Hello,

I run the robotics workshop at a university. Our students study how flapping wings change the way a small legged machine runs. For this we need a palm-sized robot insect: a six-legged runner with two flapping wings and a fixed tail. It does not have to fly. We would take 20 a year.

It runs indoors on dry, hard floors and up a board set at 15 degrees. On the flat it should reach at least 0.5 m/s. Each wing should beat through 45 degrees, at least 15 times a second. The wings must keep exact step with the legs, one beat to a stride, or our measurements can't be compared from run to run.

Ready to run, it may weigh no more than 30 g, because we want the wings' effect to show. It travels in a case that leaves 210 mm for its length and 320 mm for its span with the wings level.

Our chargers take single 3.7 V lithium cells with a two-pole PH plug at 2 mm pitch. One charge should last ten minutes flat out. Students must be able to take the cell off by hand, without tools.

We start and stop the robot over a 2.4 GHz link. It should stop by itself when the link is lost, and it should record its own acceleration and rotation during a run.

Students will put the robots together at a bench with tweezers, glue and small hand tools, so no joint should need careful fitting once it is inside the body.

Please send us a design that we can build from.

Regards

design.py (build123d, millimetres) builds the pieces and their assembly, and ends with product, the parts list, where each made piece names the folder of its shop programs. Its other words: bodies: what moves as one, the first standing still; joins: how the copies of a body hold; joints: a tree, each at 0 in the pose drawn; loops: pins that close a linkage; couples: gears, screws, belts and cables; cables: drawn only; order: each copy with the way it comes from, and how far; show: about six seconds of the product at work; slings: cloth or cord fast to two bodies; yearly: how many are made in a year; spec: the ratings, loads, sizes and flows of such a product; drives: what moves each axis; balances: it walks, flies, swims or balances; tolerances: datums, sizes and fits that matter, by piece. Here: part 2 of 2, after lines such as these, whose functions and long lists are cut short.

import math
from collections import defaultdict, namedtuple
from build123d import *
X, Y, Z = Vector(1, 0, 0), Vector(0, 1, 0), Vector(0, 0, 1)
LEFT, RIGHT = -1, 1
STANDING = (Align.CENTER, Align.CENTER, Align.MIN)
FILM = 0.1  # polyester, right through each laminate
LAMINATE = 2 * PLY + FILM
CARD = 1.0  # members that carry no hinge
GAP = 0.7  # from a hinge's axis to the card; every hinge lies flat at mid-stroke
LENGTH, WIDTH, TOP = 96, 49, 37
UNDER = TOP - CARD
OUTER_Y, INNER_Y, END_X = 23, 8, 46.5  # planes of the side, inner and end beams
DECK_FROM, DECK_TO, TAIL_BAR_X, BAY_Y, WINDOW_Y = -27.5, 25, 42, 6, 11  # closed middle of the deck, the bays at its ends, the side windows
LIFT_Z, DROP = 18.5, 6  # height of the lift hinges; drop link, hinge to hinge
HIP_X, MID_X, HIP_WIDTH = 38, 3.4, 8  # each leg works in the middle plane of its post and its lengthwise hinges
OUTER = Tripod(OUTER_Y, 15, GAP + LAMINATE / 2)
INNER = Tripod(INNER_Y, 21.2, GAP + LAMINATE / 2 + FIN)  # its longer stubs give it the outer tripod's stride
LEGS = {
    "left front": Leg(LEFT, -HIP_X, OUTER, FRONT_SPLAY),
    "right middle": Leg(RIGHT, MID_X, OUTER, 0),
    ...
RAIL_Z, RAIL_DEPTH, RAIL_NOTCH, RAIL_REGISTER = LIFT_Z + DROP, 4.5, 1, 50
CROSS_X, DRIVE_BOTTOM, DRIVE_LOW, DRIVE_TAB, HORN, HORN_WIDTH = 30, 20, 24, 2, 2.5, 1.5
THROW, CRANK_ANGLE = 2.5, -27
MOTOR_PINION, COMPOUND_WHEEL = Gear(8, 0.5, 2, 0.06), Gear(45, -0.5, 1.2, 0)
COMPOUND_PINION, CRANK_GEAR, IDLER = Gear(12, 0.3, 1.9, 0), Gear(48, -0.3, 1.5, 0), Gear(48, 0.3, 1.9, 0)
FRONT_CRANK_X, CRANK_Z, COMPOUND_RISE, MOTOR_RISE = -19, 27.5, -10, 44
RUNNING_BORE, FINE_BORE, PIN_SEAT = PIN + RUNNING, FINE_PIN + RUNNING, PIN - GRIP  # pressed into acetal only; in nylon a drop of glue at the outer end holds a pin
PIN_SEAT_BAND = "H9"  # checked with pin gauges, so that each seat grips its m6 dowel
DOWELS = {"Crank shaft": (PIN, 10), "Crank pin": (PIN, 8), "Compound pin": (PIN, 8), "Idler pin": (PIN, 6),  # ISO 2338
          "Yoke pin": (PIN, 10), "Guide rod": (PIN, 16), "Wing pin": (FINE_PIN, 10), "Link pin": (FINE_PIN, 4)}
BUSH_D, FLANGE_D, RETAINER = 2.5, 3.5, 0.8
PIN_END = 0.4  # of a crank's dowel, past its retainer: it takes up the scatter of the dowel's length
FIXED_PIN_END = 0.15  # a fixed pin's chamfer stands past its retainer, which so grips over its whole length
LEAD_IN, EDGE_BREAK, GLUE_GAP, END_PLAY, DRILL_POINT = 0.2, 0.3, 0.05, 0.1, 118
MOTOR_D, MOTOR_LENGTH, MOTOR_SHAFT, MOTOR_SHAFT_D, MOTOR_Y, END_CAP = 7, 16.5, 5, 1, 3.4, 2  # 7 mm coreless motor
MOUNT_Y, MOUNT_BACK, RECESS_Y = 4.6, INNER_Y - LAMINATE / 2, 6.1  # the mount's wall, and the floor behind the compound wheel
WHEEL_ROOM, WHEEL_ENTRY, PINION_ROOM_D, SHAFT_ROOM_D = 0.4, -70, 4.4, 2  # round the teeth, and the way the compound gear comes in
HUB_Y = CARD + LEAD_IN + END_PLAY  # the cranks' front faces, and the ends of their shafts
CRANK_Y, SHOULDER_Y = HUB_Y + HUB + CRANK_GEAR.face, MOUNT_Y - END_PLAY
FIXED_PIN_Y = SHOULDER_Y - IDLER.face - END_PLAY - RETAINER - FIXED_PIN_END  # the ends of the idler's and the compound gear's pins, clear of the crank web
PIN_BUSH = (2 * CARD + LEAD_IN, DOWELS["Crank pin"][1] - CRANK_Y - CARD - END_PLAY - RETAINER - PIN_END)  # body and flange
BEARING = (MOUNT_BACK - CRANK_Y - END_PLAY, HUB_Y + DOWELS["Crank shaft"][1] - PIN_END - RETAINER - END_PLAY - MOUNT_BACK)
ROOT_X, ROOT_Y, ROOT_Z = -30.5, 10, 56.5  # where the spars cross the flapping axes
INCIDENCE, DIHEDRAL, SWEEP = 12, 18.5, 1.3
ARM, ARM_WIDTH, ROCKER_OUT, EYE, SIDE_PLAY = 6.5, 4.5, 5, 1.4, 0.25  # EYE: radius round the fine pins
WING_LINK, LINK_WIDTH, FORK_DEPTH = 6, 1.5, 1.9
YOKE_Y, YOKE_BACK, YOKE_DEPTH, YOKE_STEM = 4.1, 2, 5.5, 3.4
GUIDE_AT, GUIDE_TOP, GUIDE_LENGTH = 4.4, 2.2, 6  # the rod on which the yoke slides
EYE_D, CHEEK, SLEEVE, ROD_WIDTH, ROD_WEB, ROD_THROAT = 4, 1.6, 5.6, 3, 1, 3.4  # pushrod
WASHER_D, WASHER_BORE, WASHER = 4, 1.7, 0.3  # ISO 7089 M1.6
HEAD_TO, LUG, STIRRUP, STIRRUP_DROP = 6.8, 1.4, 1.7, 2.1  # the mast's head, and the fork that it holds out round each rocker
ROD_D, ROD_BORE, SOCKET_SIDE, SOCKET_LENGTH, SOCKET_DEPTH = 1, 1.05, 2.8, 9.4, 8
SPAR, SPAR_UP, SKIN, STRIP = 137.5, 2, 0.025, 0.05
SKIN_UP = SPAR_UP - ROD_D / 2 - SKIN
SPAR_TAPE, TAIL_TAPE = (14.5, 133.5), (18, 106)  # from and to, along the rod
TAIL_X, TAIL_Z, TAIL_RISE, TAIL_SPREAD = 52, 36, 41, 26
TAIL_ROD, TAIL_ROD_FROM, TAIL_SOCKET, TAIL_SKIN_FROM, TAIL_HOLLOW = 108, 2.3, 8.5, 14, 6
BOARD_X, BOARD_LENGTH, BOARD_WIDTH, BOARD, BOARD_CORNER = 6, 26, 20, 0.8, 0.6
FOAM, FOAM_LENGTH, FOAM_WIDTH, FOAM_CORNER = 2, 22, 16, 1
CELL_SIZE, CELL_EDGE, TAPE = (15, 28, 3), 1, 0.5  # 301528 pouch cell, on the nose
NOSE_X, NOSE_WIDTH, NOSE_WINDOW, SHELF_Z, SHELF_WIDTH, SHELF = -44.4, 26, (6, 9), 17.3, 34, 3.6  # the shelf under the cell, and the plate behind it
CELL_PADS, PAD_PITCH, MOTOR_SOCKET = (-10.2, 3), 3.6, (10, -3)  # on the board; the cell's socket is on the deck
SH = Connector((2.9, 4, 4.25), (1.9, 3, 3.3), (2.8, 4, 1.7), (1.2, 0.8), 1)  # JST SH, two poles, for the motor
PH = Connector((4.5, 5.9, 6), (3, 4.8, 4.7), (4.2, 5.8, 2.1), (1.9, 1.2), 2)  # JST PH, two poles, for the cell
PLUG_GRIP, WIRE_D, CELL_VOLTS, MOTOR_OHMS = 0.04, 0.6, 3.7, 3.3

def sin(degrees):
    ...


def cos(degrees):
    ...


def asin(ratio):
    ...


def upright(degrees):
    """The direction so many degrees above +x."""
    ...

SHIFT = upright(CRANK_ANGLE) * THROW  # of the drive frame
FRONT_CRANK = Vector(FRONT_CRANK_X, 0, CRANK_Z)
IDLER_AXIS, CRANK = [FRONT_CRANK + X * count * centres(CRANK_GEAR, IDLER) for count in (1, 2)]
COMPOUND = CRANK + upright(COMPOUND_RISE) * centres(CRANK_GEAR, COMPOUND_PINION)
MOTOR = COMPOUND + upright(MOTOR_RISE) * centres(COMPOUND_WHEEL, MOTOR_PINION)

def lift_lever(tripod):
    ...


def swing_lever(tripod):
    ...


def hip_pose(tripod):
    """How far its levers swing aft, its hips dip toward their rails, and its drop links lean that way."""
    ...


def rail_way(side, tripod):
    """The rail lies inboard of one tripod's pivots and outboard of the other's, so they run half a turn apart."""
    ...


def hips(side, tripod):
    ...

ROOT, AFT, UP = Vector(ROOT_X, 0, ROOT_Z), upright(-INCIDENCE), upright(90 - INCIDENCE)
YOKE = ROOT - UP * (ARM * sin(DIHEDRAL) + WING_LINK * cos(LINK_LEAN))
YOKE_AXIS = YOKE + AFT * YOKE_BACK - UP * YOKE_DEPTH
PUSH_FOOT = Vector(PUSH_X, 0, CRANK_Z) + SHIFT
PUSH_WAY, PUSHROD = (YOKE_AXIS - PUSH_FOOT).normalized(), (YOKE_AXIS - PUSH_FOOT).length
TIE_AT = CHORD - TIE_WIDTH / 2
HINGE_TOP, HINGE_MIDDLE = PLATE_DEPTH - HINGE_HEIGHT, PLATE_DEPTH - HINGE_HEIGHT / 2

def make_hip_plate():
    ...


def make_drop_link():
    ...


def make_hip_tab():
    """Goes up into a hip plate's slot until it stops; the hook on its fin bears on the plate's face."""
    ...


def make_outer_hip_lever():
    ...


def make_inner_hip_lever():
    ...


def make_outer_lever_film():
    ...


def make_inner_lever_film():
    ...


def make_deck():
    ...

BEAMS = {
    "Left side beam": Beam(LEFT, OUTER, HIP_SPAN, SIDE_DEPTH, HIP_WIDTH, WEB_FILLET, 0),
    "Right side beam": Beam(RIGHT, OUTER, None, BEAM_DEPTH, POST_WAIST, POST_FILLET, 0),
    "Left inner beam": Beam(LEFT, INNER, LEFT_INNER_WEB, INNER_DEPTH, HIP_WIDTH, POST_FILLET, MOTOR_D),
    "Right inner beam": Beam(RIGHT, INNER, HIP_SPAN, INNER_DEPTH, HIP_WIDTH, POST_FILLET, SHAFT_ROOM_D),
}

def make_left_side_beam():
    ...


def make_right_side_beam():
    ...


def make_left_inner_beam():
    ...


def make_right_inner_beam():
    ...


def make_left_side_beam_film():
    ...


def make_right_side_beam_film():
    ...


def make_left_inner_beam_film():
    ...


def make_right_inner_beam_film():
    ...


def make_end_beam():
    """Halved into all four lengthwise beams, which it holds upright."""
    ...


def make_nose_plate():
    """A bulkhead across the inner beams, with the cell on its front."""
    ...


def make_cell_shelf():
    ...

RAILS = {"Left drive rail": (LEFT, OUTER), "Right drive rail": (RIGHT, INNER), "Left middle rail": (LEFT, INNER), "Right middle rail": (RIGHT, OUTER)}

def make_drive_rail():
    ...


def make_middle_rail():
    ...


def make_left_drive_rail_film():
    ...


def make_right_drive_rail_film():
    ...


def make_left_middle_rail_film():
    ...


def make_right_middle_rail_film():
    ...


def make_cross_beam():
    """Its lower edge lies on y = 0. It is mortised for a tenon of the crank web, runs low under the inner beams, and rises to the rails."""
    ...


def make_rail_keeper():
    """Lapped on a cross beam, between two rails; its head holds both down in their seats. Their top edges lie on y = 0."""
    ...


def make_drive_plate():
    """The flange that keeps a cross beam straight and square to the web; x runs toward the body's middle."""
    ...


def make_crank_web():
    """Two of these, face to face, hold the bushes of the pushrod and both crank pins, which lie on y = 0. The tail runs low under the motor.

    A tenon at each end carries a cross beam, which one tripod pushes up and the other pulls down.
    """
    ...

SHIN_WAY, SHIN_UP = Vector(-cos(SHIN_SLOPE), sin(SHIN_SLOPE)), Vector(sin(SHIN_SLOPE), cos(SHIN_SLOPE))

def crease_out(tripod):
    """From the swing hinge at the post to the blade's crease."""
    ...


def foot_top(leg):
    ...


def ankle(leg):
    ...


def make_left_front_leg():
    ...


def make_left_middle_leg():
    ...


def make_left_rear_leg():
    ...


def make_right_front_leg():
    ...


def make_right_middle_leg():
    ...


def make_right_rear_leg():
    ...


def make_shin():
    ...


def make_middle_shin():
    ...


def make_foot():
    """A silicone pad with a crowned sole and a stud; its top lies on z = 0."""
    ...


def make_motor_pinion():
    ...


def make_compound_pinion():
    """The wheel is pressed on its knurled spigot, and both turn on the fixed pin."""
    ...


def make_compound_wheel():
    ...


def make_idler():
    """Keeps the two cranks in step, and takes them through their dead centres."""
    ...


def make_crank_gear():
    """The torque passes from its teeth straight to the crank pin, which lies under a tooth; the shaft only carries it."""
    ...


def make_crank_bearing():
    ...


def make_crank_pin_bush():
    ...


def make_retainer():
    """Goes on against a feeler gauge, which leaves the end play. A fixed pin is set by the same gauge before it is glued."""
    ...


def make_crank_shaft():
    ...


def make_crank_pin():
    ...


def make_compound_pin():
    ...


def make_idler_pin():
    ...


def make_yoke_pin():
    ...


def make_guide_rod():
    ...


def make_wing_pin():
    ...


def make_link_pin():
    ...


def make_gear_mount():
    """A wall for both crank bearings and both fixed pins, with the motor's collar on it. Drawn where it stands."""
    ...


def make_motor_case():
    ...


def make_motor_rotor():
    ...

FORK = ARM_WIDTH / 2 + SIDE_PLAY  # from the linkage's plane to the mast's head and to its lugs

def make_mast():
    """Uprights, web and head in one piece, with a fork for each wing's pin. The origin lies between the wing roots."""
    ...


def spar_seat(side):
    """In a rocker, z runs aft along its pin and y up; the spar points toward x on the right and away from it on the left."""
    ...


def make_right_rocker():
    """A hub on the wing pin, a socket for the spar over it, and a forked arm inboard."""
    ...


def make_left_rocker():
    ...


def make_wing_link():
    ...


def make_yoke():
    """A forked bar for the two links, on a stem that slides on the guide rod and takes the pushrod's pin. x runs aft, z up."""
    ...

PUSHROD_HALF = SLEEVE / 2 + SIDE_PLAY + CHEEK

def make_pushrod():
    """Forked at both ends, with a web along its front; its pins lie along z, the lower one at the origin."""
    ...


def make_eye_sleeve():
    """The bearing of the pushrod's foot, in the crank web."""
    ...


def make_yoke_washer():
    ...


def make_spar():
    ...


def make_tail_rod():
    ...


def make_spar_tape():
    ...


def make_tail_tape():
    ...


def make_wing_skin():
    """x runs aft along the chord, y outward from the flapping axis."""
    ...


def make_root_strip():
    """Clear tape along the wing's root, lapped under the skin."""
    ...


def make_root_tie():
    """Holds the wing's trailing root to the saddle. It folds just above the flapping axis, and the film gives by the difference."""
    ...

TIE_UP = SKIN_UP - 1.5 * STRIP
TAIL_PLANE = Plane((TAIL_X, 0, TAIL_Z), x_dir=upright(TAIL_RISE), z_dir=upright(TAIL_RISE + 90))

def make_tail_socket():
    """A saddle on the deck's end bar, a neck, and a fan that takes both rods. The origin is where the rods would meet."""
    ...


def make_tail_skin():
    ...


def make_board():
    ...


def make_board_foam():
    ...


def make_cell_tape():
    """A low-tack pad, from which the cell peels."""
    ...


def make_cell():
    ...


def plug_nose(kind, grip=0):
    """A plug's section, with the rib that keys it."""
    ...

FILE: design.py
def socket_of(kind):
    with BuildPart() as socket:
        Box(*kind.socket, align=STANDING)
        with BuildSketch(Plane.XY.offset(kind.socket[2])):
            add(plug_nose(kind))
        extrude(amount=-kind.nose[2], mode=Mode.SUBTRACT)
    return socket.part


def plug_of(kind):
    with BuildPart() as plug:
        Box(*kind.head, align=STANDING)
        extrude(plug_nose(kind, PLUG_GRIP), -kind.nose[2])
    return plug.part


def make_socket():
    return socket_of(SH)


def make_plug():
    return plug_of(SH)


def make_cell_socket():
    return socket_of(PH)


def make_cell_plug():
    return plug_of(PH)


# ======== Where each copy stands, what it is joined to, and how it moves
places, bodies = defaultdict(list), defaultdict(list, frame=[])
joins, joints, loops, slings = [], [], [], []


def put(piece, body, place):
    places[piece].append(place)
    bodies[body].append(f"{piece}-{len(places[piece])}")
    return bodies[body][-1]


def join(these, those, how="glue"):
    these, those = [[x] if isinstance(x, str) else x for x in (these, those)]
    joins.extend([a, b, how] for a in these for b in those)


def lying(origin, x_way, y_way):
    """The place of a sketch whose axes point these ways."""
    return Plane(origin, x_dir=x_way, z_dir=x_way.cross(y_way)).location


def card(piece, body, place, thickness=CARD):
    return put(piece, body, place * Pos(0, 0, -thickness / 2))


def steps(copies, way, travel=30):
    return [{"put": [copy], "from": way, "travel": travel} for copy in ([copies] if isinstance(copies, str) else copies)]


def group(name, first, *more):
    return [{"group": name, "steps": [{"put": [first]}, *[step for some in more for step in some]]}]


lay_up = defaultdict(list)  # the steps that bond the plies to each film


def laminate(piece, body, place, film):
    """A ply on each side of that film: the one below the sketch, then the one above.

    All are bonded to the film."""
    plies = [put(piece, body, place * Pos(0, 0, z)) for z in (-LAMINATE / 2, FILM / 2)]
    join(*((film, plies) if film in bodies[body] else plies))
    for copy, way in zip(plies, (-1, 1)):
        lay_up[film] += steps(copy, Plane(place).z_dir * way)
    return plies


def hinge(name, on, moves, at, axis, **more):
    joints.append({"name": name, "type": "hinge", "on": on, "moves": moves, "at": at, "axis": axis, **more})


def flexure(name, film, on, moves, at, axis, flat, bent, stroke):
    """A bare band of film. The moving link points the way bent, and works so many degrees each side of the way flat."""
    rest = asin(bent.cross(flat).dot(axis))
    hinge(name, on, moves, at, axis, range=[round(rest + way * stroke) for way in (-1, 1)], flexes=film)


def close(between, at, axis, width):
    """A hinge that closes a loop holds at both of its ends."""
    loops.extend({"between": between, "at": at + axis * end * width / 3, "axis": axis} for end in (-1, 1))


def axle(centre, y, angle=0):
    """A round piece on that axis, running from y toward the left."""
    return Pos(centre + Y * y) * Rot(90, 0, 0) * Rot(0, 0, angle)


def pinned(piece, body, at, way):
    """A dowel whose middle is at that point."""
    return put(piece, body, Plane(at - way * DOWELS[piece][1] / 2, z_dir=way).location)


def retained(piece, body, centre, left_y, end, past):
    """A dowel on that axis from left_y to the right, with a retainer on its left or right end, which stands so far past it."""
    right_y = left_y + DOWELS[piece][1]
    pair = put(piece, body, axle(centre, right_y)), put("Retainer", body, axle(centre, right_y - past if end == RIGHT else left_y + past + RETAINER))
    join(*pair, "press")
    return pair


def meshing(angle, gear, mate, line):
    """The angle at which the mate, lying in the direction of line, has a gap for the gear's tooth."""
    return line + 180 + 180 / mate.teeth - (angle - line) * gear.teeth / mate.teeth


# ---- Fixed frame
deck = put("Deck", "frame", Pos(0, 0, UNDER))
beams, beam_films = {}, {}
for piece, beam in BEAMS.items():
    key, place = (beam.side, beam.tripod), lying((0, beam.side * beam.tripod.pivot, UNDER), X, Z)
    beam_films[key] = put(f"{piece} film", "frame", place * Rot(0, 0, -90))
    beams[key] = laminate(piece, "frame", place, beam_films[key])
    join(deck, beams[key])
end_beams = [card("End beam", "frame", lying((way * END_X, 0, UNDER), Y, Z)) for way in (-1, 1)]
nose_plate = card("Nose plate", "frame", lying((NOSE_X, 0, UNDER), Y, Z))
shelf = put("Cell shelf", "frame", Pos(NOSE_X - CARD / 2, 0, SHELF_Z - CARD))
join(deck, [*end_beams, nose_plate])  # their halvings lock them into the beams
join(nose_plate, shelf)

# ---- Gearbox
idler_angle = meshing(CRANK_ANGLE, CRANK_GEAR, IDLER, 180)
compound_angle = meshing(CRANK_ANGLE, CRANK_GEAR, COMPOUND_PINION, COMPOUND_RISE)
motor_angle = meshing(compound_angle, COMPOUND_WHEEL, MOTOR_PINION, MOTOR_RISE)
mount = put("Gear mount", "frame", Location())
compound_pin, compound_retainer = retained("Compound pin", "frame", COMPOUND, FIXED_PIN_Y, LEFT, FIXED_PIN_END)
compound_pinion = put("Compound pinion", "compound gear", axle(COMPOUND, SHOULDER_Y, compound_angle))
compound_wheel = put("Compound wheel", "compound gear", axle(COMPOUND, SHOULDER_Y + COMPOUND_WHEEL.face, compound_angle))
idler_pin, idler_retainer = retained("Idler pin", "frame", IDLER_AXIS, FIXED_PIN_Y, LEFT, FIXED_PIN_END)
idler = put("Idler", "idler", axle(IDLER_AXIS, SHOULDER_Y, idler_angle))
motor_case = put("Motor case", "frame", axle(MOTOR, MOTOR_Y))
motor_rotor = put("Motor rotor", "rotor", axle(MOTOR, MOTOR_Y))
motor_pinion = put("Motor pinion", "rotor", axle(MOTOR, RECESS_Y - END_PLAY, motor_angle))
join(mount, [deck, beams[RIGHT, INNER][1], beams[LEFT, INNER][0], motor_case, compound_pin, idler_pin])
join(motor_rotor, motor_pinion)  # retaining compound
join(compound_pinion, compound_wheel, "press")  # on a knurl
for name, body, at in (("idler", "idler", IDLER_AXIS + Y * SHOULDER_Y), ("compound gear", "compound gear", COMPOUND + Y * SHOULDER_Y), ("motor", "rotor", MOTOR)):
    hinge(name, "frame", body, at, -Y)

crank_gears, pin_bushes, pin_retainers, crank_groups, crank_steps = [], [], [], [], []
for name, centre in (("crank", CRANK), ("front crank", FRONT_CRANK)):
    bearing = put("Crank bearing", "frame", axle(centre, MOUNT_BACK + BEARING[1]))
    gear = put("Crank gear", name, axle(centre, CRANK_Y, CRANK_ANGLE))
    shaft, shaft_retainer = retained("Crank shaft", name, centre, HUB_Y, RIGHT, PIN_END)
    pin, pin_retainer = retained("Crank pin", name, centre + SHIFT, CRANK_Y - DOWELS["Crank pin"][1], LEFT, PIN_END)
    join(mount, bearing)
    join(gear, [shaft, pin], "press")
    hinge(name, "frame", name, centre + Y * MOUNT_BACK, -Y)
    crank_gears.append(gear)
    pin_retainers.append(pin_retainer)
    pin_bushes.append(put("Crank pin bush", "drive frame", axle(centre + SHIFT, -CARD - PIN_BUSH[1]) * Rot(180, 0, 0)))
    crank_groups += group(name, gear, steps(shaft, Y), steps(pin, -Y))
    crank_steps += steps(bearing, Y) + [{"put": [f"@{name}"], "path": [-Y * 7.5, -Z * 30]}] + steps(shaft_retainer, Y)

# ---- Drive frame: on two crank pins it can only go round parallel to itself. Their bushes are glued in while they sit on the pins
webs = [card("Crank web", "drive frame", lying(SHIFT + (0, side * CARD / 2, CRANK_Z), X, Z)) for side in (LEFT, RIGHT)]
eye_sleeve = put("Eye sleeve", "drive frame", axle(PUSH_FOOT, SLEEVE / 2))
cross_beams = [card("Cross beam", "drive frame", lying(SHIFT + (way * CROSS_X, 0, DRIVE_BOTTOM), Y, Z)) for way in (-1, 1)]
drive_plates = [put("Drive plate", "drive frame", lying(SHIFT + (way * (CROSS_X + CARD / 2), 0, DRIVE_BOTTOM - CARD), -X * way, -Y * way)) for way in (-1, 1)]
rails, rail_films = {}, {}
for piece, key in RAILS.items():
    place = lying(SHIFT + (0, key[0] * key[1].rail, RAIL_Z), X, Z)
    rail_films[key] = put(f"{piece} film", "drive frame", place * Rot(0, 0, -90))
    rails[key] = laminate("Drive rail" if len(hips(*key)) > 1 else "Middle rail", "drive frame", place, rail_films[key])
keepers = []
for way, cross_beam, plate in zip((-1, 1), cross_beams, drive_plates):
    join(cross_beam, plate)
    for side in (LEFT, RIGHT):
        keepers.append(card("Rail keeper", "drive frame", lying(SHIFT + (way * (CROSS_X + CARD), 0, RAIL_Z + GAP + RAIL_DEPTH), Y * side, Z)))
        join(keepers[-1], [cross_beam, rails[side, OUTER][side == LEFT], rails[side, INNER][side == RIGHT]])
join(*webs)
join(webs, [*drive_plates, *pin_bushes, eye_sleeve])
hinge("drive frame", "crank", "drive frame", CRANK + SHIFT, Y)
loops.append({"between": ["drive frame", "front crank"], "at": FRONT_CRANK + SHIFT, "axis": Y})

# ---- Hips and legs
leg_groups, leg_steps = [], []
for name, leg in LEGS.items():
    key, tripod = (leg.side, leg.tripod), leg.tripod
    (swing, lift, _), to_rail, inner = hip_pose(tripod), Y * rail_way(*key), tripod == INNER
    up, across = Z * cos(lift) + to_rail * sin(lift), to_rail * cos(lift) - Z * sin(lift)
    along = across * cos(swing) + X * sin(swing)
    pivot, hanger = Vector(leg.x, leg.side * tripod.pivot, LIFT_Z), Vector(leg.x, leg.side * tripod.rail, RAIL_Z) + SHIFT
    root = pivot + across * tripod.stub
    knuckle = root + along * swing_lever(tripod)
    drop = knuckle + across * tripod.stub
    rising, down = (hanger - drop).normalized(), -up * HINGE_MIDDLE
    carrier, lever, follower, link = f"{name} hip", f"{name} leg", f"{name} knuckle", f"drop link, {name}"
    kind = "Inner" if inner else "Outer"

    film = put(f"{kind} lever film", lever, Plane(root + down, x_dir=across, z_dir=X).location)
    lever_plies = laminate(f"{kind} hip lever", lever, lying(root, along, up), film)
    laminate("Drop link", link, lying(drop, X, rising), rail_films[key])
    for body, at, plate_film, inward in ((carrier, pivot, beam_films[key], across), (follower, drop, rail_films[key], -across)):
        join(laminate("Hip plate", body, lying(at, X, up), plate_film), laminate("Hip tab", body, lying(at, inward if inner else -inward, up), film))
    lift_stroke, swing_stroke = asin(THROW / lift_lever(tripod)) + 2, asin(THROW / swing_lever(tripod)) + 1
    flexure(f"{name} lift", beam_films[key], "frame", carrier, pivot, X, Z, up, lift_stroke)
    flexure(f"{name} swing", film, carrier, lever, root + down, up, across, along, swing_stroke)
    flexure(f"{name} knuckle", film, lever, follower, knuckle + down, up, along, across, swing_stroke)
    flexure(f"{name} drop", rail_films[key], follower, link, drop, X, up, rising, lift_stroke + 3)
    close(["drive frame", link], hanger, X, HIP_WIDTH)

    outward, normal = along if inner else -along, along.cross(up)
    face = normal * math.copysign(1, normal.X * (leg.splay or 1))  # the blade lies on the side toward which it is splayed
    blade_place = lying(root + outward * crease_out(tripod) + face * (LAMINATE + CARD) / 2, outward, up)
    flap = blade_place * Rot(0, -leg.side * leg.splay, 0)
    leg_blade = put(f"{name.capitalize()} leg", lever, blade_place)
    spring = put("Shin" if leg.splay else "Middle shin", lever, flap * Plane(ankle(leg), x_dir=-X, z_dir=Y).location)
    foot = put("Foot", lever, flap * Plane(foot_top(leg), x_dir=X, z_dir=Y).location)
    join(leg_blade, [lever_plies[face.dot(normal) > 0], spring])
    join(spring, foot, "snap")
    leg_groups += group(name, film, lay_up[film], steps(leg_blade, face), steps(spring, -Plane(flap).from_local_coords(SHIN_WAY) + flap.position), steps(foot, -up))
    leg_steps += steps(f"@{name}", -up)

# ---- Mast, wing linkage and wings
mast = put("Mast", "frame", Pos(ROOT))
guide_rod = pinned("Guide rod", "frame", ROOT + AFT * GUIDE_AT + UP * (GUIDE_TOP - DOWELS["Guide rod"][1] / 2), UP)
yoke = put("Yoke", "yoke", lying(YOKE, AFT, Y))
pushrod = put("Pushrod", "pushrod", lying(PUSH_FOOT, PUSH_WAY.cross(-Y), PUSH_WAY))
foot_pin, yoke_pin = [pinned("Yoke pin", "pushrod", at, Y) for at in (PUSH_FOOT, YOKE_AXIS)]
washers = [put("Yoke washer", "pushrod", axle(YOKE_AXIS, side * (PUSHROD_HALF + WASHER / 2) + WASHER / 2)) for side in (LEFT, RIGHT)]
join(mast, [deck, beams[LEFT, INNER][1], beams[RIGHT, INNER][0], guide_rod])
join(pushrod, [foot_pin, yoke_pin, *washers])
joints.append({"name": "yoke", "type": "slide", "on": "frame", "moves": "yoke", "at": YOKE + AFT * GUIDE_AT, "axis": UP, "range": [-1.5, 4]})
hinge("pushrod", "drive frame", "pushrod", PUSH_FOOT, Y, range=[-2, 19])
close(["pushrod", "yoke"], YOKE_AXIS, Y, SLEEVE)

tail_socket = put("Tail socket", "frame", Pos(TAIL_PLANE.origin))
tail_skin = put("Tail skin", "frame", TAIL_PLANE.location * Pos(0, 0, ROD_D / 2))
join(tail_socket, deck)


def taped(piece, body, span, start, way, to_skin, outward):
    """The hem on a rod that runs that way from start; the skin lies on one side of the rod and ends under it."""
    return put(piece, body, Plane(start + way * sum(span) / 2 + to_skin * (ROD_D / 2 + 1.5 * SKIN), x_dir=outward, z_dir=-to_skin).location)


yoke_steps, linkage_steps, wing_steps, tail_steps, tail_hems = [], [], [], [], []
for side, hand in ((LEFT, "left"), (RIGHT, "right")):
    wing, link = f"{hand} wing", f"{hand} wing link"
    root, out = ROOT + Y * side * ROOT_Y, Y * side * cos(DIHEDRAL) + UP * sin(DIHEDRAL)
    normal, spar_way = UP * cos(DIHEDRAL) - Y * side * sin(DIHEDRAL), out * cos(SWEEP) + AFT * sin(SWEEP)
    arm_end, bar_end = root - out * ARM, YOKE + Y * side * YOKE_Y
    rocker_place = lying(root, out * side, normal)
    rocker = put(f"{hand.capitalize()} rocker", wing, rocker_place)
    wing_link = card("Wing link", link, Plane((arm_end + bar_end) / 2, x_dir=bar_end - arm_end, z_dir=AFT).location, LINK_WIDTH)
    wing_pin = pinned("Wing pin", "frame", root + AFT * (DOWELS["Wing pin"][1] / 2 - FORK - LUG), AFT)
    link_pins = [pinned("Link pin", body, at, AFT) for body, at in ((wing, arm_end), ("yoke", bar_end))]
    for pair in zip((mast, rocker, yoke), (wing_pin, *link_pins)):
        join(*pair)
    hinge(wing, "frame", wing, root, AFT * side, range=[-36, 14])
    hinge(link, wing, link, arm_end, AFT * side, range=[-20, 37])
    loops.append({"between": [link, "yoke"], "at": bar_end, "axis": AFT})
    yoke_steps += steps(wing_link, UP) + steps(link_pins[1], -AFT)
    linkage_steps += steps(rocker, UP) + steps([wing_pin, link_pins[0]], -AFT)

    spar = put("Spar", wing, rocker_place * spar_seat(side).location)
    skin = card("Wing skin", wing, lying(root + normal * (SKIN_UP + SKIN / 2), AFT, out), SKIN)
    spar_tape = taped("Spar tape", wing, SPAR_TAPE, root + normal * SPAR_UP, spar_way, -normal, out * sin(SWEEP) - AFT * cos(SWEEP))
    strip = card("Root strip", wing, lying(root + normal * (SKIN_UP - STRIP / 2), AFT, out), STRIP)
    tie = put("Root tie", "frame", Plane(root + AFT * TIE_AT + normal * TIE_UP, x_dir=Y * side, z_dir=UP).location)
    join(spar, [rocker, spar_tape])
    join(skin, [spar_tape, strip])
    join(tie, [tail_socket, strip])
    slings.append([tie, "frame", wing])
    wing_steps += group(wing, skin, steps(spar, normal), [{"put": [spar_tape], "in_place": "wound"}], steps(strip, -normal)) + steps(tie, UP) + steps(f"@{wing}", spar_way, 150)

    rod_way = TAIL_PLANE.x_dir * cos(TAIL_SPREAD) + Y * side * sin(TAIL_SPREAD)
    tail_rod = put("Tail rod", "frame", Plane(TAIL_PLANE.origin + rod_way * TAIL_ROD_FROM, z_dir=rod_way).location)
    tail_tape = taped("Tail tape", "frame", TAIL_TAPE, TAIL_PLANE.origin, rod_way, TAIL_PLANE.z_dir, TAIL_PLANE.z_dir.cross(rod_way) * side)
    join(tail_rod, [tail_socket, tail_tape])
    join(tail_skin, tail_tape)
    tail_steps += steps(tail_rod, rod_way)
    tail_hems.append({"put": [tail_tape], "in_place": "wound"})

# ---- Board and cell
BOARD_AT = Vector(BOARD_X, 0, TOP + FOAM)
CELL_AT = Vector(NOSE_X - CARD / 2 - TAPE, 0, SHELF_Z + CELL_SIZE[0] / 2)  # middle of its back
CELL_SOCKET = Vector(PH.socket[2] - LENGTH / 2, LEFT * (BAY_Y + WINDOW_Y) / 2, TOP + PH.socket[0] / 2)  # middle of its base; its mouth faces forward, at the deck's edge
foam = put("Board foam", "frame", Pos(BOARD_X, 0, TOP))
board = put("Board", "frame", Pos(BOARD_AT))
tape = put("Cell tape", "frame", lying(CELL_AT + X * TAPE, Z, Y))
cell = put("Cell", "frame", lying(CELL_AT, Z, Y))
socket = put("Socket", "frame", Pos(BOARD_AT + (*MOTOR_SOCKET, BOARD)))
plug = put("Plug", "frame", Pos(BOARD_AT + (*MOTOR_SOCKET, BOARD + SH.socket[2])))
cell_socket = put("Cell socket", "frame", lying(CELL_SOCKET, Z, Y))
cell_plug = put("Cell plug", "frame", lying(CELL_SOCKET - X * PH.socket[2], Z, Y))
join(foam, [deck, board])
join(tape, [nose_plate, cell])
join(deck, cell_socket)
join(board, socket, "solder")
join(socket, plug, "press")
join(cell_socket, cell_plug, "press")

# ---- Order: every laminate is bonded flat first, so that no hinge is made in the robot
# Once the glue has set, each brass bore, the guide rod and the linkage's pins get a drop of light synthetic oil; none goes on the card
order = [step for film in (*beam_films.values(), *rail_films.values()) for step in group(film, film, lay_up[film])] + leg_groups
order += group("compound", compound_pinion, steps(compound_wheel, Y)) + crank_groups
order += [{"group": "motor", "steps": [{"put": [motor_case, motor_rotor]}, *steps(motor_pinion, Y)]}]
order += group("drive frame", webs[0], steps(webs[1], Y), steps([*pin_bushes, eye_sleeve], -Y), steps(cross_beams[0], -X), steps(cross_beams[1], X),
               steps(drive_plates, -Z), steps(pushrod, Z), steps(foot_pin, -Y))
order += group("drive", mount, steps("@compound", upright(WHEEL_ENTRY)), steps([compound_pin, idler_pin], Y), steps([compound_retainer, "@motor"], -Y),
               [{"put": [idler], "path": [-Y * 4, -Z * 30]}], steps(idler_retainer, -Y), crank_steps, [{"put": ["@drive frame"], "path": [-Y * 5.5, -Z * 40]}],
               steps(pin_retainers, -Y), steps([*[f"@{film}" for film in rail_films.values()], *keepers], Z))
order += group("nose", nose_plate, steps(shelf, -X))
order += group("yoke", yoke, yoke_steps) + group("mast", mast, steps(guide_rod, UP), steps("@yoke", -UP), linkage_steps)
order += group("controller", board, steps(socket, Z))
order += [{"put": [deck]}] + steps([*[f"@{film}" for film in beam_films.values()], *end_beams, "@nose"], -Z) + steps("@drive", -Z, 40) + leg_steps
order += steps("@mast", Z) + steps([yoke_pin, washers[0]], -Y) + steps(washers[1], Y) + steps([foam, "@controller", plug, cell_socket, tail_socket], Z)
order += tail_steps + steps(tail_skin, TAIL_PLANE.z_dir) + tail_hems + wing_steps + steps([tape, cell, cell_plug], -X)


def lead(finish, *points):
    """A wire on the fixed frame, through these (point, direction) pairs."""
    return {"d": WIRE_D, "finish": finish, "through": [["frame", Vector(at), Vector(way).normalized()] for at, way in points]}


def supply_lead(finish, side):
    """Soldered through the board. It arches forward, passes the mast on the left, and is glued on the deck on its way to the cell's socket."""
    half = side * WIRE_D * 0.6
    return lead(finish, (BOARD_AT + (CELL_PADS[0], CELL_PADS[1] + side * PAD_PITCH / 2, BOARD), Z), ((-9, 2.5 + side, 48), -X), ((-16 - half, -5 + half, 47.5), (-3, -3, -1)),
                ((-22 - half, -12 + half, 43), (-1, -0.7, -1.5)), ((-26 - half, -12.4, 38.9 + half), (-2, 0.2, -1)), ((-32, -10.6, 37.8 + half), -X),
                (CELL_SOCKET + Y * side * PH.pitch / 2, -X))


def cell_lead(finish, side):
    """From the cell's left end, up in front of the deck and back into the plug, with slack to pull it."""
    mouth = CELL_SOCKET - X * (PH.socket[2] + PH.head[2])
    return lead(finish, ((CELL_AT.X - CELL_SIZE[2] / 2, -CELL_SIZE[1] / 2, CELL_AT.Z + side * WIRE_D), -Y), ((-50, -17 + side * WIRE_D, 28), (-2, 0, 3)),
                ((-54, side * PH.pitch / 2 - 10, 35), (0, 1, 3)), (mouth + Y * side * PH.pitch / 2, X))


def motor_lead(finish, side, crest):
    """Arches over the rear bay, and drops through the left window to the motor's end cap, above the rail. It is glued where it lies on the deck's edge."""
    pole, apart = BOARD_AT + (MOTOR_SOCKET[0], MOTOR_SOCKET[1] + side * SH.pitch / 2, BOARD + SH.socket[2] + SH.head[2]), X * -side * SH.pitch
    return lead(finish, (pole, Z), (crest, X), (apart * 2 + (29, -2, 42.5), (-1, -1, -3)), (apart + (25.5, -WINDOW_Y, TOP + WIRE_D / 2), (-1, -4, 0)),
                (apart + (MOTOR.X, -15.6, 35.6), -Z), (MOTOR + apart + (0, MOTOR_Y - MOTOR_LENGTH, 2.2), Y))


def copies(piece, shape):
    return [place * shape for place in places[piece]]


if __name__ == "__main__":
    assembly = Compound(children=[
        *copies("Deck", make_deck()),  # Deck
        *copies("Left side beam film", make_left_side_beam_film()),  # Left side beam film
        *copies("Left side beam", make_left_side_beam()),  # Left side beam
        *copies("Right side beam film", make_right_side_beam_film()),  # Right side beam film
        *copies("Right side beam", make_right_side_beam()),  # Right side beam
        *copies("Left inner beam film", make_left_inner_beam_film()),  # Left inner beam film
        *copies("Left inner beam", make_left_inner_beam()),  # Left inner beam
        *copies("Right inner beam film", make_right_inner_beam_film()),  # Right inner beam film
        *copies("Right inner beam", make_right_inner_beam()),  # Right inner beam
        *copies("End beam", make_end_beam()),  # End beam
        *copies("Nose plate", make_nose_plate()),  # Nose plate
        *copies("Cell shelf", make_cell_shelf()),  # Cell shelf
        *copies("Gear mount", make_gear_mount()),  # Gear mount
        *copies("Compound pin", make_compound_pin()),  # Compound pin
        *copies("Retainer", make_retainer()),  # Retainer
        *copies("Compound pinion", make_compound_pinion()),  # Compound pinion
        *copies("Compound wheel", make_compound_wheel()),  # Compound wheel
        *copies("Idler pin", make_idler_pin()),  # Idler pin
        *copies("Idler", make_idler()),  # Idler
        *copies("Motor case", make_motor_case()),  # Motor case
        *copies("Motor rotor", make_motor_rotor()),  # Motor rotor
        *copies("Motor pinion", make_motor_pinion()),  # Motor pinion
        *copies("Crank bearing", make_crank_bearing()),  # Crank bearing
        *copies("Crank gear", make_crank_gear()),  # Crank gear
        *copies("Crank shaft", make_crank_shaft()),  # Crank shaft
        *copies("Crank pin", make_crank_pin()),  # Crank pin
        *copies("Crank pin bush", make_crank_pin_bush()),  # Crank pin bush

        *copies("Crank web", make_crank_web()),  # Crank web
        *copies("Eye sleeve", make_eye_sleeve()),  # Eye sleeve
        *copies("Cross beam", make_cross_beam()),  # Cross beam
        *copies("Drive plate", make_drive_plate()),  # Drive plate
        *copies("Left drive rail film", make_left_drive_rail_film()),  # Left drive rail film
        *copies("Drive rail", make_drive_rail()),  # Drive rail
        *copies("Right drive rail film", make_right_drive_rail_film()),  # Right drive rail film
        *copies("Left middle rail film", make_left_middle_rail_film()),  # Left middle rail film
        *copies("Middle rail", make_middle_rail()),  # Middle rail
        *copies("Right middle rail film", make_right_middle_rail_film()),  # Right middle rail film
        *copies("Rail keeper", make_rail_keeper()),  # Rail keeper
        *copies("Outer lever film", make_outer_lever_film()),  # Outer lever film
        *copies("Outer hip lever", make_outer_hip_lever()),  # Outer hip lever
        *copies("Drop link", make_drop_link()),  # Drop link
        *copies("Hip plate", make_hip_plate()),  # Hip plate
        *copies("Hip tab", make_hip_tab()),  # Hip tab
        *copies("Left front leg", make_left_front_leg()),  # Left front leg
        *copies("Shin", make_shin()),  # Shin
        *copies("Foot", make_foot()),  # Foot
        *copies("Right middle leg", make_right_middle_leg()),  # Right middle leg
        *copies("Middle shin", make_middle_shin()),  # Middle shin
        *copies("Left rear leg", make_left_rear_leg()),  # Left rear leg
        *copies("Inner lever film", make_inner_lever_film()),  # Inner lever film
        *copies("Inner hip lever", make_inner_hip_lever()),  # Inner hip lever
        *copies("Right front leg", make_right_front_leg()),  # Right front leg
        *copies("Left middle leg", make_left_middle_leg()),  # Left middle leg
        *copies("Right rear leg", make_right_rear_leg()),  # Right rear leg
        *copies("Mast", make_mast()),  # Mast
        *copies("Guide rod", make_guide_rod()),  # Guide rod
        *copies("Yoke", make_yoke()),  # Yoke
        *copies("Pushrod", make_pushrod()),  # Pushrod
        *copies("Yoke pin", make_yoke_pin()),  # Yoke pin
        *copies("Yoke washer", make_yoke_washer()),  # Yoke washer
        *copies("Tail socket", make_tail_socket()),  # Tail socket
        *copies("Tail skin", make_tail_skin()),  # Tail skin
        *copies("Left rocker", make_left_rocker()),  # Left rocker
        *copies("Wing link", make_wing_link()),  # Wing link
        *copies("Wing pin", make_wing_pin()),  # Wing pin
        *copies("Link pin", make_link_pin()),  # Link pin
        *copies("Spar", make_spar()),  # Spar
        *copies("Wing skin", make_wing_skin()),  # Wing skin
        *copies("Spar tape", make_spar_tape()),  # Spar tape
        *copies("Root strip", make_root_strip()),  # Root strip
        *copies("Root tie", make_root_tie()),  # Root tie
        *copies("Tail rod", make_tail_rod()),  # Tail rod
        *copies("Tail tape", make_tail_tape()),  # Tail tape
        *copies("Right rocker", make_right_rocker()),  # Right rocker
        *copies("Board foam", make_board_foam()),  # Board foam
        *copies("Board", make_board()),  # Board
        *copies("Cell tape", make_cell_tape()),  # Cell tape
        *copies("Cell", make_cell()),  # Cell
        *copies("Socket", make_socket()),  # Socket
        *copies("Plug", make_plug()),  # Plug
        *copies("Cell socket", make_cell_socket()),  # Cell socket
        *copies("Cell plug", make_cell_plug()),  # Cell plug
    ])


def made(piece, material, finish, **more):
    return {piece: {"folder": piece.lower().replace(" ", "_"), "material": material, "finish": finish, **more}}


BLACK = "#1b1b1d card"
CARDS = ["Deck", *BEAMS, "End beam", "Nose plate", "Cell shelf", "Drive rail", "Middle rail", "Rail keeper", "Cross beam", "Crank web", "Drive plate",
         "Hip plate", "Hip tab", "Outer hip lever", "Inner hip lever", "Drop link", *[f"{name.capitalize()} leg" for name in LEGS]]
FILMS = [f"{piece} film" for piece in (*BEAMS, *RAILS, "Outer lever", "Inner lever")]
pieces = {}
for piece in CARDS:
    pieces |= made(piece, "card", BLACK)
for piece in [*FILMS, "Root strip", "Root tie", "Spar tape"]:
    pieces |= made(piece, "PET", "clear", flexible=True)
for piece in ("Shin", "Middle shin"):
    pieces |= made(piece, "PET", "#1b1b1d plastic", flexible=True)
for piece in ("Gear mount", "Mast", "Left rocker", "Right rocker", "Wing link", "Yoke", "Pushrod", "Tail socket"):
    pieces |= made(piece, "PA12", "black plastic")
for piece, material in (("Compound wheel", "acetal (POM)"), ("Crank gear", "acetal (POM)"), ("Retainer", "acetal (POM)"), ("Idler", "PA6")):
    pieces |= made(piece, material, "white plastic")
for piece in ("Motor pinion", "Compound pinion", "Crank bearing", "Crank pin bush", "Eye sleeve"):
    pieces |= made(piece, "brass C360", "brass")
for piece, tint in (("Wing skin", "#2f8fd0"), ("Tail skin", "#dc4a42"), ("Tail tape", "#dc4a42")):
    pieces |= made(piece, "PET", f"clear {tint} plastic", flexible=True)
pieces |= made("Foot", "silicone", "#e9e7dc rubber") | made("Board", "FR4", "green")
pieces |= made("Board foam", "foam", "black foam") | made("Cell tape", "foam", "black foam")
pieces |= {piece: {"bought": f"ISO2338 {d}x{length}"} for piece, (d, length) in DOWELS.items()}
MOTOR_NAME = f"coreless DC motor {MOTOR_D} x {MOTOR_LENGTH}, shaft {MOTOR_SHAFT_D} x {MOTOR_SHAFT}, 3.7 V, 3.3 ohm, 1 A, 1 W"
pieces |= {
    "Motor case": {"bought": MOTOR_NAME, "finish": "steel", "grams": 2.7},
    "Motor rotor": {"bought": MOTOR_NAME, "finish": "steel", "grams": 0.1},
    "Yoke washer": {"bought": "stainless washer 1.7 x 4 x 0.3", "material": "stainless steel 304", "finish": "stainless steel", "grams": 0.02},
    "Spar": {"bought": f"pultruded carbon fibre rod {ROD_D} x {SPAR}", "material": "carbon fibre", "finish": "black plastic", "grams": 0.17},
    "Tail rod": {"bought": f"pultruded carbon fibre rod {ROD_D} x {TAIL_ROD}", "material": "carbon fibre", "finish": "black plastic", "grams": 0.13},
    "Cell": {"bought": "lithium polymer cell 301528, 3.7 V 90 mAh 15C, with protection circuit and leads", "finish": "#2a2b2e plastic", "grams": 2.5},
    "Socket": {"bought": "JST SH socket BM02B-SRSS-TB, 1 A", "finish": "#d9d2bd plastic", "grams": 0.06},
    "Plug": {"bought": "JST SH plug SHR-02V-S-B with crimp contacts, 1 A", "finish": "#d9d2bd plastic", "grams": 0.04},
    "Cell socket": {"bought": "JST PH socket B2B-PH-K, 2 A", "finish": "black plastic", "grams": 0.15},
    "Cell plug": {"bought": "JST PH plug PHR-2 with crimp contacts, 2 A", "finish": "black plastic", "grams": 0.1},
}

product = {
    "name": "Six-legged runner with flapping wings",
    "yearly": 20,
    "pieces": pieces,
    "bodies": bodies,
    "joins": joins,
    "joints": joints,
    "loops": loops,
    "slings": slings,  # the root ties, which fold between saddle and wing
    "couples": [
        {"follows": "idler", "drive": "crank", "ratio": -CRANK_GEAR.teeth / IDLER.teeth, "between": [idler, crank_gears[0]]},
        {"follows": "front crank", "drive": "idler", "ratio": -IDLER.teeth / CRANK_GEAR.teeth, "between": [crank_gears[1], idler]},
        {"follows": "compound gear", "drive": "crank", "ratio": -CRANK_GEAR.teeth / COMPOUND_PINION.teeth, "between": [compound_pinion, crank_gears[0]]},
        {"follows": "motor", "drive": "compound gear", "ratio": -COMPOUND_WHEEL.teeth / MOTOR_PINION.teeth, "between": [motor_pinion, compound_wheel]},
    ],
    # 0.3 mN m at 27,000 rpm on 3.4 V, and 0.63 mN m at stall on the loaded cell, through 22.5:1 at 80%
    "drives": [{"joint": "crank", "by": [motor_case, motor_rotor], "rated": 0.0054, "peak": 0.0113, "speed": 7200}],
    # Cell rail: 3.7 V from the cell, 0.5 A flat out and 1.1 A at stall, through the 2 A plug at the deck's front edge, which is the isolator, and the red (+) and orange leads to pads J1.
    # Logic rail: 3.3 V, 30 mA from regulator U3, for the controller, radio, inertial sensor and memory, all on the board.
    # Motor: on the cell rail, switched by Q1 (5 A) with D2 across it, by the red (+) and violet leads from socket J2, which the cell's plug doesn't fit; its back voltage gives its speed.
    # The controller stops it on a radio command, on a stall, on loss of signal and under 3 V. There is no brake, encoder or stop button; the cell is charged by its plug.
    "cables": [cell_lead("#d8321e rubber", LEFT), cell_lead("black rubber", RIGHT), supply_lead("#d8321e rubber", LEFT), supply_lead("#e8752a rubber", RIGHT),
               motor_lead("#b8202e rubber", LEFT, (26.5, -2.5, 53)), motor_lead("#3d2f9a rubber", RIGHT, (20.5, -1.5, 49.5))],
    "balances": True,
    "tolerances": {piece: {"features": [{"at": [x, 0, z], "d": PIN_SEAT, "size": PIN_SEAT_BAND} for x in seats]}
                   for piece, seats, z in (("Crank gear", (0, THROW), CRANK_GEAR.face), ("Retainer", (0,), RETAINER / 2))},
    "order": order,
    "show": [{"move": {"crank": 1440}, "seconds": 6, "steady": True}],
    "spec": {"grams": 25, "size": [185, None, None], "volts": CELL_VOLTS, "watts": 1.9, "run_hours": 0.17,  # flat out; both are estimates
             "work": [{"drive": "crank", "by": "motor", "out": "left wing", "travel": 45, "rated": 5.4}]},
}
